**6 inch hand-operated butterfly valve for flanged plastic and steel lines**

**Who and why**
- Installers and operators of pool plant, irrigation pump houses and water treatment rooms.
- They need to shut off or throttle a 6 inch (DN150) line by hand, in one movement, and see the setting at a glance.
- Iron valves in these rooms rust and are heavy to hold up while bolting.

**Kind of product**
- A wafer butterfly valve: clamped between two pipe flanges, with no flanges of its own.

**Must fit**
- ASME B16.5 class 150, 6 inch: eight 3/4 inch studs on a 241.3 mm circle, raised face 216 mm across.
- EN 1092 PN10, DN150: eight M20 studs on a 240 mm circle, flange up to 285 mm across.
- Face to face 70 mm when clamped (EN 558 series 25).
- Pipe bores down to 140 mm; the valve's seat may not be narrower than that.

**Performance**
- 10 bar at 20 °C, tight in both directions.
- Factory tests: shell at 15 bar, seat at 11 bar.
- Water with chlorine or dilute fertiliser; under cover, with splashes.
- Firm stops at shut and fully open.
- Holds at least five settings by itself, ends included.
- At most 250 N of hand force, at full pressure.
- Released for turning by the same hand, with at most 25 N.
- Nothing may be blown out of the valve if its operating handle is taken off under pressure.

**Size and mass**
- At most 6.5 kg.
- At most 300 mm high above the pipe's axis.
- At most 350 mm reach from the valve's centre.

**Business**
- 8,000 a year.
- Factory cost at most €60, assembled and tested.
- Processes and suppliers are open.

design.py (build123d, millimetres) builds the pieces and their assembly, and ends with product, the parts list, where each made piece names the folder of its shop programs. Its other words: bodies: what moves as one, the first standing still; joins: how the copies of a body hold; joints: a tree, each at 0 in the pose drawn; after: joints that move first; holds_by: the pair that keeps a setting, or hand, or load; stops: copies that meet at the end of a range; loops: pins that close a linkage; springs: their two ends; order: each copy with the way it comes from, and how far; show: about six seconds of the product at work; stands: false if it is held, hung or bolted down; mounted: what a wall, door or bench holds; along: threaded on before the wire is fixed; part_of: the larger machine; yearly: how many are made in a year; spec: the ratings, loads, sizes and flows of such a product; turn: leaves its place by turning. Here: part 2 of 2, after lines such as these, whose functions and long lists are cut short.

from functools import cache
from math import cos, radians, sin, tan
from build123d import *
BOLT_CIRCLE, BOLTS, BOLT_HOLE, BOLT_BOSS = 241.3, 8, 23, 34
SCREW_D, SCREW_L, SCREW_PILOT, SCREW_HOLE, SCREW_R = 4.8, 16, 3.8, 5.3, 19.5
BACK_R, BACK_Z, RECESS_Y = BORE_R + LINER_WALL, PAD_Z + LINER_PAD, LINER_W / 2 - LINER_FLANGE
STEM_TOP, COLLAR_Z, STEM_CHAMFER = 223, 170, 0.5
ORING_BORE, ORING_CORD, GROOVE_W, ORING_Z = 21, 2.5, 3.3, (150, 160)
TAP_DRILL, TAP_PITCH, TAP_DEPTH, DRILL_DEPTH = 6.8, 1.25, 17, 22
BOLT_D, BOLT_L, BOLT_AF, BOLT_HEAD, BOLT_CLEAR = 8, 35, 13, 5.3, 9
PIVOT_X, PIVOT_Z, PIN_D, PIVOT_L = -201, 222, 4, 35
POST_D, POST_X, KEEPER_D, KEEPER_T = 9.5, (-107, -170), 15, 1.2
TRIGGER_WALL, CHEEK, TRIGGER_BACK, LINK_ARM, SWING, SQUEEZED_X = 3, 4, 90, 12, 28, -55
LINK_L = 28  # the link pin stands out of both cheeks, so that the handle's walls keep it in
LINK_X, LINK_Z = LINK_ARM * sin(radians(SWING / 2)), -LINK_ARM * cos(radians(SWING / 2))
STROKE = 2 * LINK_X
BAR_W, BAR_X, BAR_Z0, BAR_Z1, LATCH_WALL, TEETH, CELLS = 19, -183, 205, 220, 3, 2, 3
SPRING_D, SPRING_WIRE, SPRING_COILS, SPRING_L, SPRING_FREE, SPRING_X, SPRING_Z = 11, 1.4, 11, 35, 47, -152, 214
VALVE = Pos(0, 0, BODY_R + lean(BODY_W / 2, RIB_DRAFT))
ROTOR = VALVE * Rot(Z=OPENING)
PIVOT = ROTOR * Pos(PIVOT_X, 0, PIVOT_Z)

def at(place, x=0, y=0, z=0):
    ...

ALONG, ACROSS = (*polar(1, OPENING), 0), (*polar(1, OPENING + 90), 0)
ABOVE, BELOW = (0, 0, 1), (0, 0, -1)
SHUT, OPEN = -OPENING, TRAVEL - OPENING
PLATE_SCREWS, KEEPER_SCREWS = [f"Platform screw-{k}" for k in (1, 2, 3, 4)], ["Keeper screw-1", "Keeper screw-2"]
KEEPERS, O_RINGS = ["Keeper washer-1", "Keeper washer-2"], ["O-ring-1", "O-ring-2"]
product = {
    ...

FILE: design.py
    "pieces": {
        "Body": {"folder": "body", "material": "PVC", "finish": "#525a66 plastic"},
        "Body core": {"folder": "body_core", "material": "PVC", "finish": "#525a66 plastic"},
        "Liner": {"folder": "liner", "material": "rubber EPDM", "finish": "black rubber"},
        "Support ring": {"folder": "support_ring", "material": "stainless steel 304", "finish": "stainless steel"},
        "Disc": {"folder": "disc", "material": "PP-GF30", "finish": "#d9d8c8 plastic"},
        "Disc core": {"folder": "disc_core", "material": "PP-GF30", "finish": "#d9d8c8 plastic"},
        "Stem": {"folder": "stem", "material": "stainless steel 420", "finish": "stainless steel",  # the bar is sold tempered (1.4021 +QT800)
                 "threads": [{"male": False, "d": BOLT_D, "pitch": TAP_PITCH, "from": [0, 0, STEM_TOP], "to": [0, 0, STEM_TOP - TAP_DEPTH]}]},
        "Lock plate": {"folder": "lock_plate", "material": "PA6-GF30", "finish": "#45484c plastic"},
        "Handle": {"folder": "handle", "material": "PA6-GF30", "finish": "#d2302a plastic"},
        "Insert": {"folder": "insert", "material": "sintered stainless steel", "finish": "stainless steel"},
        "Trigger": {"folder": "trigger", "material": "ABS", "finish": "#d2302a plastic"},
        "Latch": {"folder": "latch", "material": "PA6-GF30", "finish": "#c83434 plastic"},
        "Spring": {"folder": "spring", "material": "stainless steel 304", "finish": "stainless steel"},
        "Cap": {"folder": "cap", "material": "PP", "finish": "#45484c plastic"},
        "O-ring": {"bought": f"ORING {ORING_BORE}x{ORING_CORD}", "material": "rubber EPDM", "finish": "black rubber"},
        "Pivot pin": {"bought": f"grooved pin ISO 8745 {PIN_D} x {PIVOT_L}", "material": "stainless steel 303", "finish": "stainless steel", "grams": 3.5},
        "Link pin": {"bought": f"ISO2338 {PIN_D}x{LINK_L}", "material": "stainless steel 316", "finish": "stainless steel"},
        "Platform screw": {"bought": f"TAPPING {SCREW_D}x{SCREW_L}", "material": "stainless steel 304", "finish": "stainless steel"},
        "Keeper screw": {"bought": f"TAPPING {SCREW_D}x{SCREW_L}", "material": "stainless steel 304", "finish": "stainless steel"},
        "Keeper washer": {"bought": "large washer ISO 7093 M5", "material": "stainless steel 304", "finish": "stainless steel", "grams": 1.5},
        "Washer": {"bought": "large washer ISO 7093 M8", "material": "stainless steel 304", "finish": "stainless steel", "grams": 6},
        "Bolt": {"bought": f"ISO4017 M{BOLT_D}x{BOLT_L}", "material": "stainless steel 304", "finish": "stainless steel"},
    },
    "bodies": {
        "frame": ["Body-1", "Body core-1"],
        "rotor": ["Disc-1", "Disc core-1", "Stem-1", *O_RINGS, "Handle-1", "Insert-1", "Pivot pin-1", "Spring-1",
                  *KEEPERS, *KEEPER_SCREWS, "Washer-1", "Bolt-1", "Cap-1"],
        "trigger": ["Trigger-1", "Link pin-1"],
        "latch": ["Latch-1"],
    },

    "joins": [
        ["Body-1", "Body core-1", "overmould"], ["Disc-1", "Disc core-1", "overmould"], ["Handle-1", "Insert-1", "overmould"],
        ["Pivot pin-1", "Handle-1", "press"], ["Link pin-1", "Trigger-1", "press"], ["Cap-1", "Washer-1", "snap"],
    ],
    "joints": [
        {"name": "turn", "type": "hinge", "on": "frame", "moves": "rotor", "at": at(VALVE), "axis": ABOVE, "range": [SHUT, OPEN],
         "after": {"squeeze": SWING}, "holds_by": ["Latch-1", "Lock plate-1"]},
        {"name": "squeeze", "type": "hinge", "on": "rotor", "moves": "trigger", "at": at(PIVOT), "axis": ACROSS, "range": [0, SWING],
         "holds_by": "hand"},  # the spring returns it
        {"name": "draw", "type": "slide", "on": "rotor", "moves": "latch", "at": at(ROTOR, POST_X[0], 0, BAR_Z0), "axis": ALONG, "range": [-STROKE, 0]},
    ],
    "loops": [{"between": ["latch", "trigger"], "type": "slot", "at": at(PIVOT, LINK_X, 0, LINK_Z), "axis": ACROSS, "along": ABOVE}],
    "stops": [
        *[{"joint": "turn", "at": end, "between": ["Handle-1", "Lock plate-1"]} for end in (SHUT, OPEN)],  # the lug meets the ends of the gap
        {"joint": "squeeze", "at": 0, "between": ["Latch-1", "Lock plate-1"]},  # the spring seats the tapered teeth
        {"joint": "squeeze", "at": SWING, "between": ["Trigger-1", "Handle-1"]},
    ],
    "springs": [{"copy": "Spring-1", "from": ["rotor", at(ROTOR, SPRING_X, 0, SPRING_Z)], "to": ["latch", at(ROTOR, SPRING_X + SPRING_L, 0, SPRING_Z)]}],
    "order": [
        {"put": ["Body core-1"]},
        {"put": ["Body-1"], "from": ABOVE, "travel": 320},  # moulded in place, not slid on
        {"group": "seat", "steps": [
            {"put": ["Liner-1"]},
            {"put": ["Support ring-1"], "from": ABOVE, "travel": 30},
            {"put": ["Support ring-2"], "from": BELOW, "travel": 30}]},
        {"put": ["@seat"], "from": (0, -1, 0), "travel": 80},  # the liner is folded, and springs open in the bore
        {"group": "disc", "steps": [
            {"put": ["Disc core-1"]},
            {"put": ["Disc-1"], "from": ABOVE, "travel": 150}]},  # moulded in place, not slid on
        {"put": ["@disc"], "from": (0, -1, 0), "travel": 70},  # seat, pads and both bearings get silicone grease
        {"group": "spindle", "steps": [
            {"put": ["Stem-1"]},
            {"put": ["O-ring-1"], "from": ABOVE, "travel": 115},  # both are stretched and rolled over the shank
            {"put": ["O-ring-2"], "from": ABOVE, "travel": 100}]},
        {"put": ["@spindle"], "from": ABOVE, "travel": 320},
        {"put": ["Lock plate-1"], "from": ABOVE, "travel": 70},
        {"put": PLATE_SCREWS, "from": ABOVE, "travel": 80},
        {"group": "lever", "steps": [
            {"put": ["Insert-1"]},
            {"put": ["Handle-1"], "from": ABOVE, "travel": 70},  # moulded in place, not slid on
            {"group": "catch", "steps": [
                {"put": ["Latch-1"]},
                {"put": ["Spring-1"], "from": ABOVE, "travel": 20},  # pressed into its pocket, which holds it short
                {"put": ["Trigger-1"], "from": tuple(-v for v in ALONG), "travel": 40},
                {"put": ["Link pin-1"], "from": ACROSS, "travel": 35}]},
            {"put": ["@catch"], "from": BELOW, "travel": 70},
            {"put": ["Pivot pin-1"], "from": ACROSS, "travel": 40},
            {"put": KEEPERS, "from": BELOW, "travel": 30},
            {"put": KEEPER_SCREWS, "from": BELOW, "travel": 45}]},
        {"put": ["@lever"], "from": ABOVE, "travel": 90},  # with the trigger squeezed
        {"put": ["Washer-1"], "from": ABOVE, "travel": 10},
        {"put": ["Bolt-1"], "from": ABOVE, "travel": 45},
        {"put": ["Cap-1"], "from": ABOVE, "travel": 15},
    ],
    "show": [
        {"move": {"squeeze": SWING}, "seconds": 0.5}, {"move": {"turn": OPEN}, "seconds": 1.6}, {"move": {"squeeze": 0}, "seconds": 0.6},
        {"move": {"squeeze": SWING}, "seconds": 0.6}, {"move": {"turn": SHUT}, "seconds": 1.8}, {"move": {"squeeze": 0}, "seconds": 0.7},
    ],
    "stands": False,
    "mounted": ["Body-1"],
    "part_of": "pipeline",
    "spec": {
        "mates": [["Body-1", f"PCD {BOLT_CIRCLE}"]],
        "flows": [{"of": "water", "bar": 10, "in": at(VALVE, 45, -RECESS_Y, 0), "out": at(VALVE, 45, RECESS_Y, 0),
                   "open": {"turn": OPEN}, "shut": {"turn": SHUT}, "bore": 45}],  # on each side of the open disc
        "loads": [{"joint": "turn", "newton_metres": 55}, {"joint": "squeeze", "newtons": 150},
                  {"in": "Body-1", "bar": 10}],  # the pressure acts on the liner, which passes it to the body's bore
    },
}
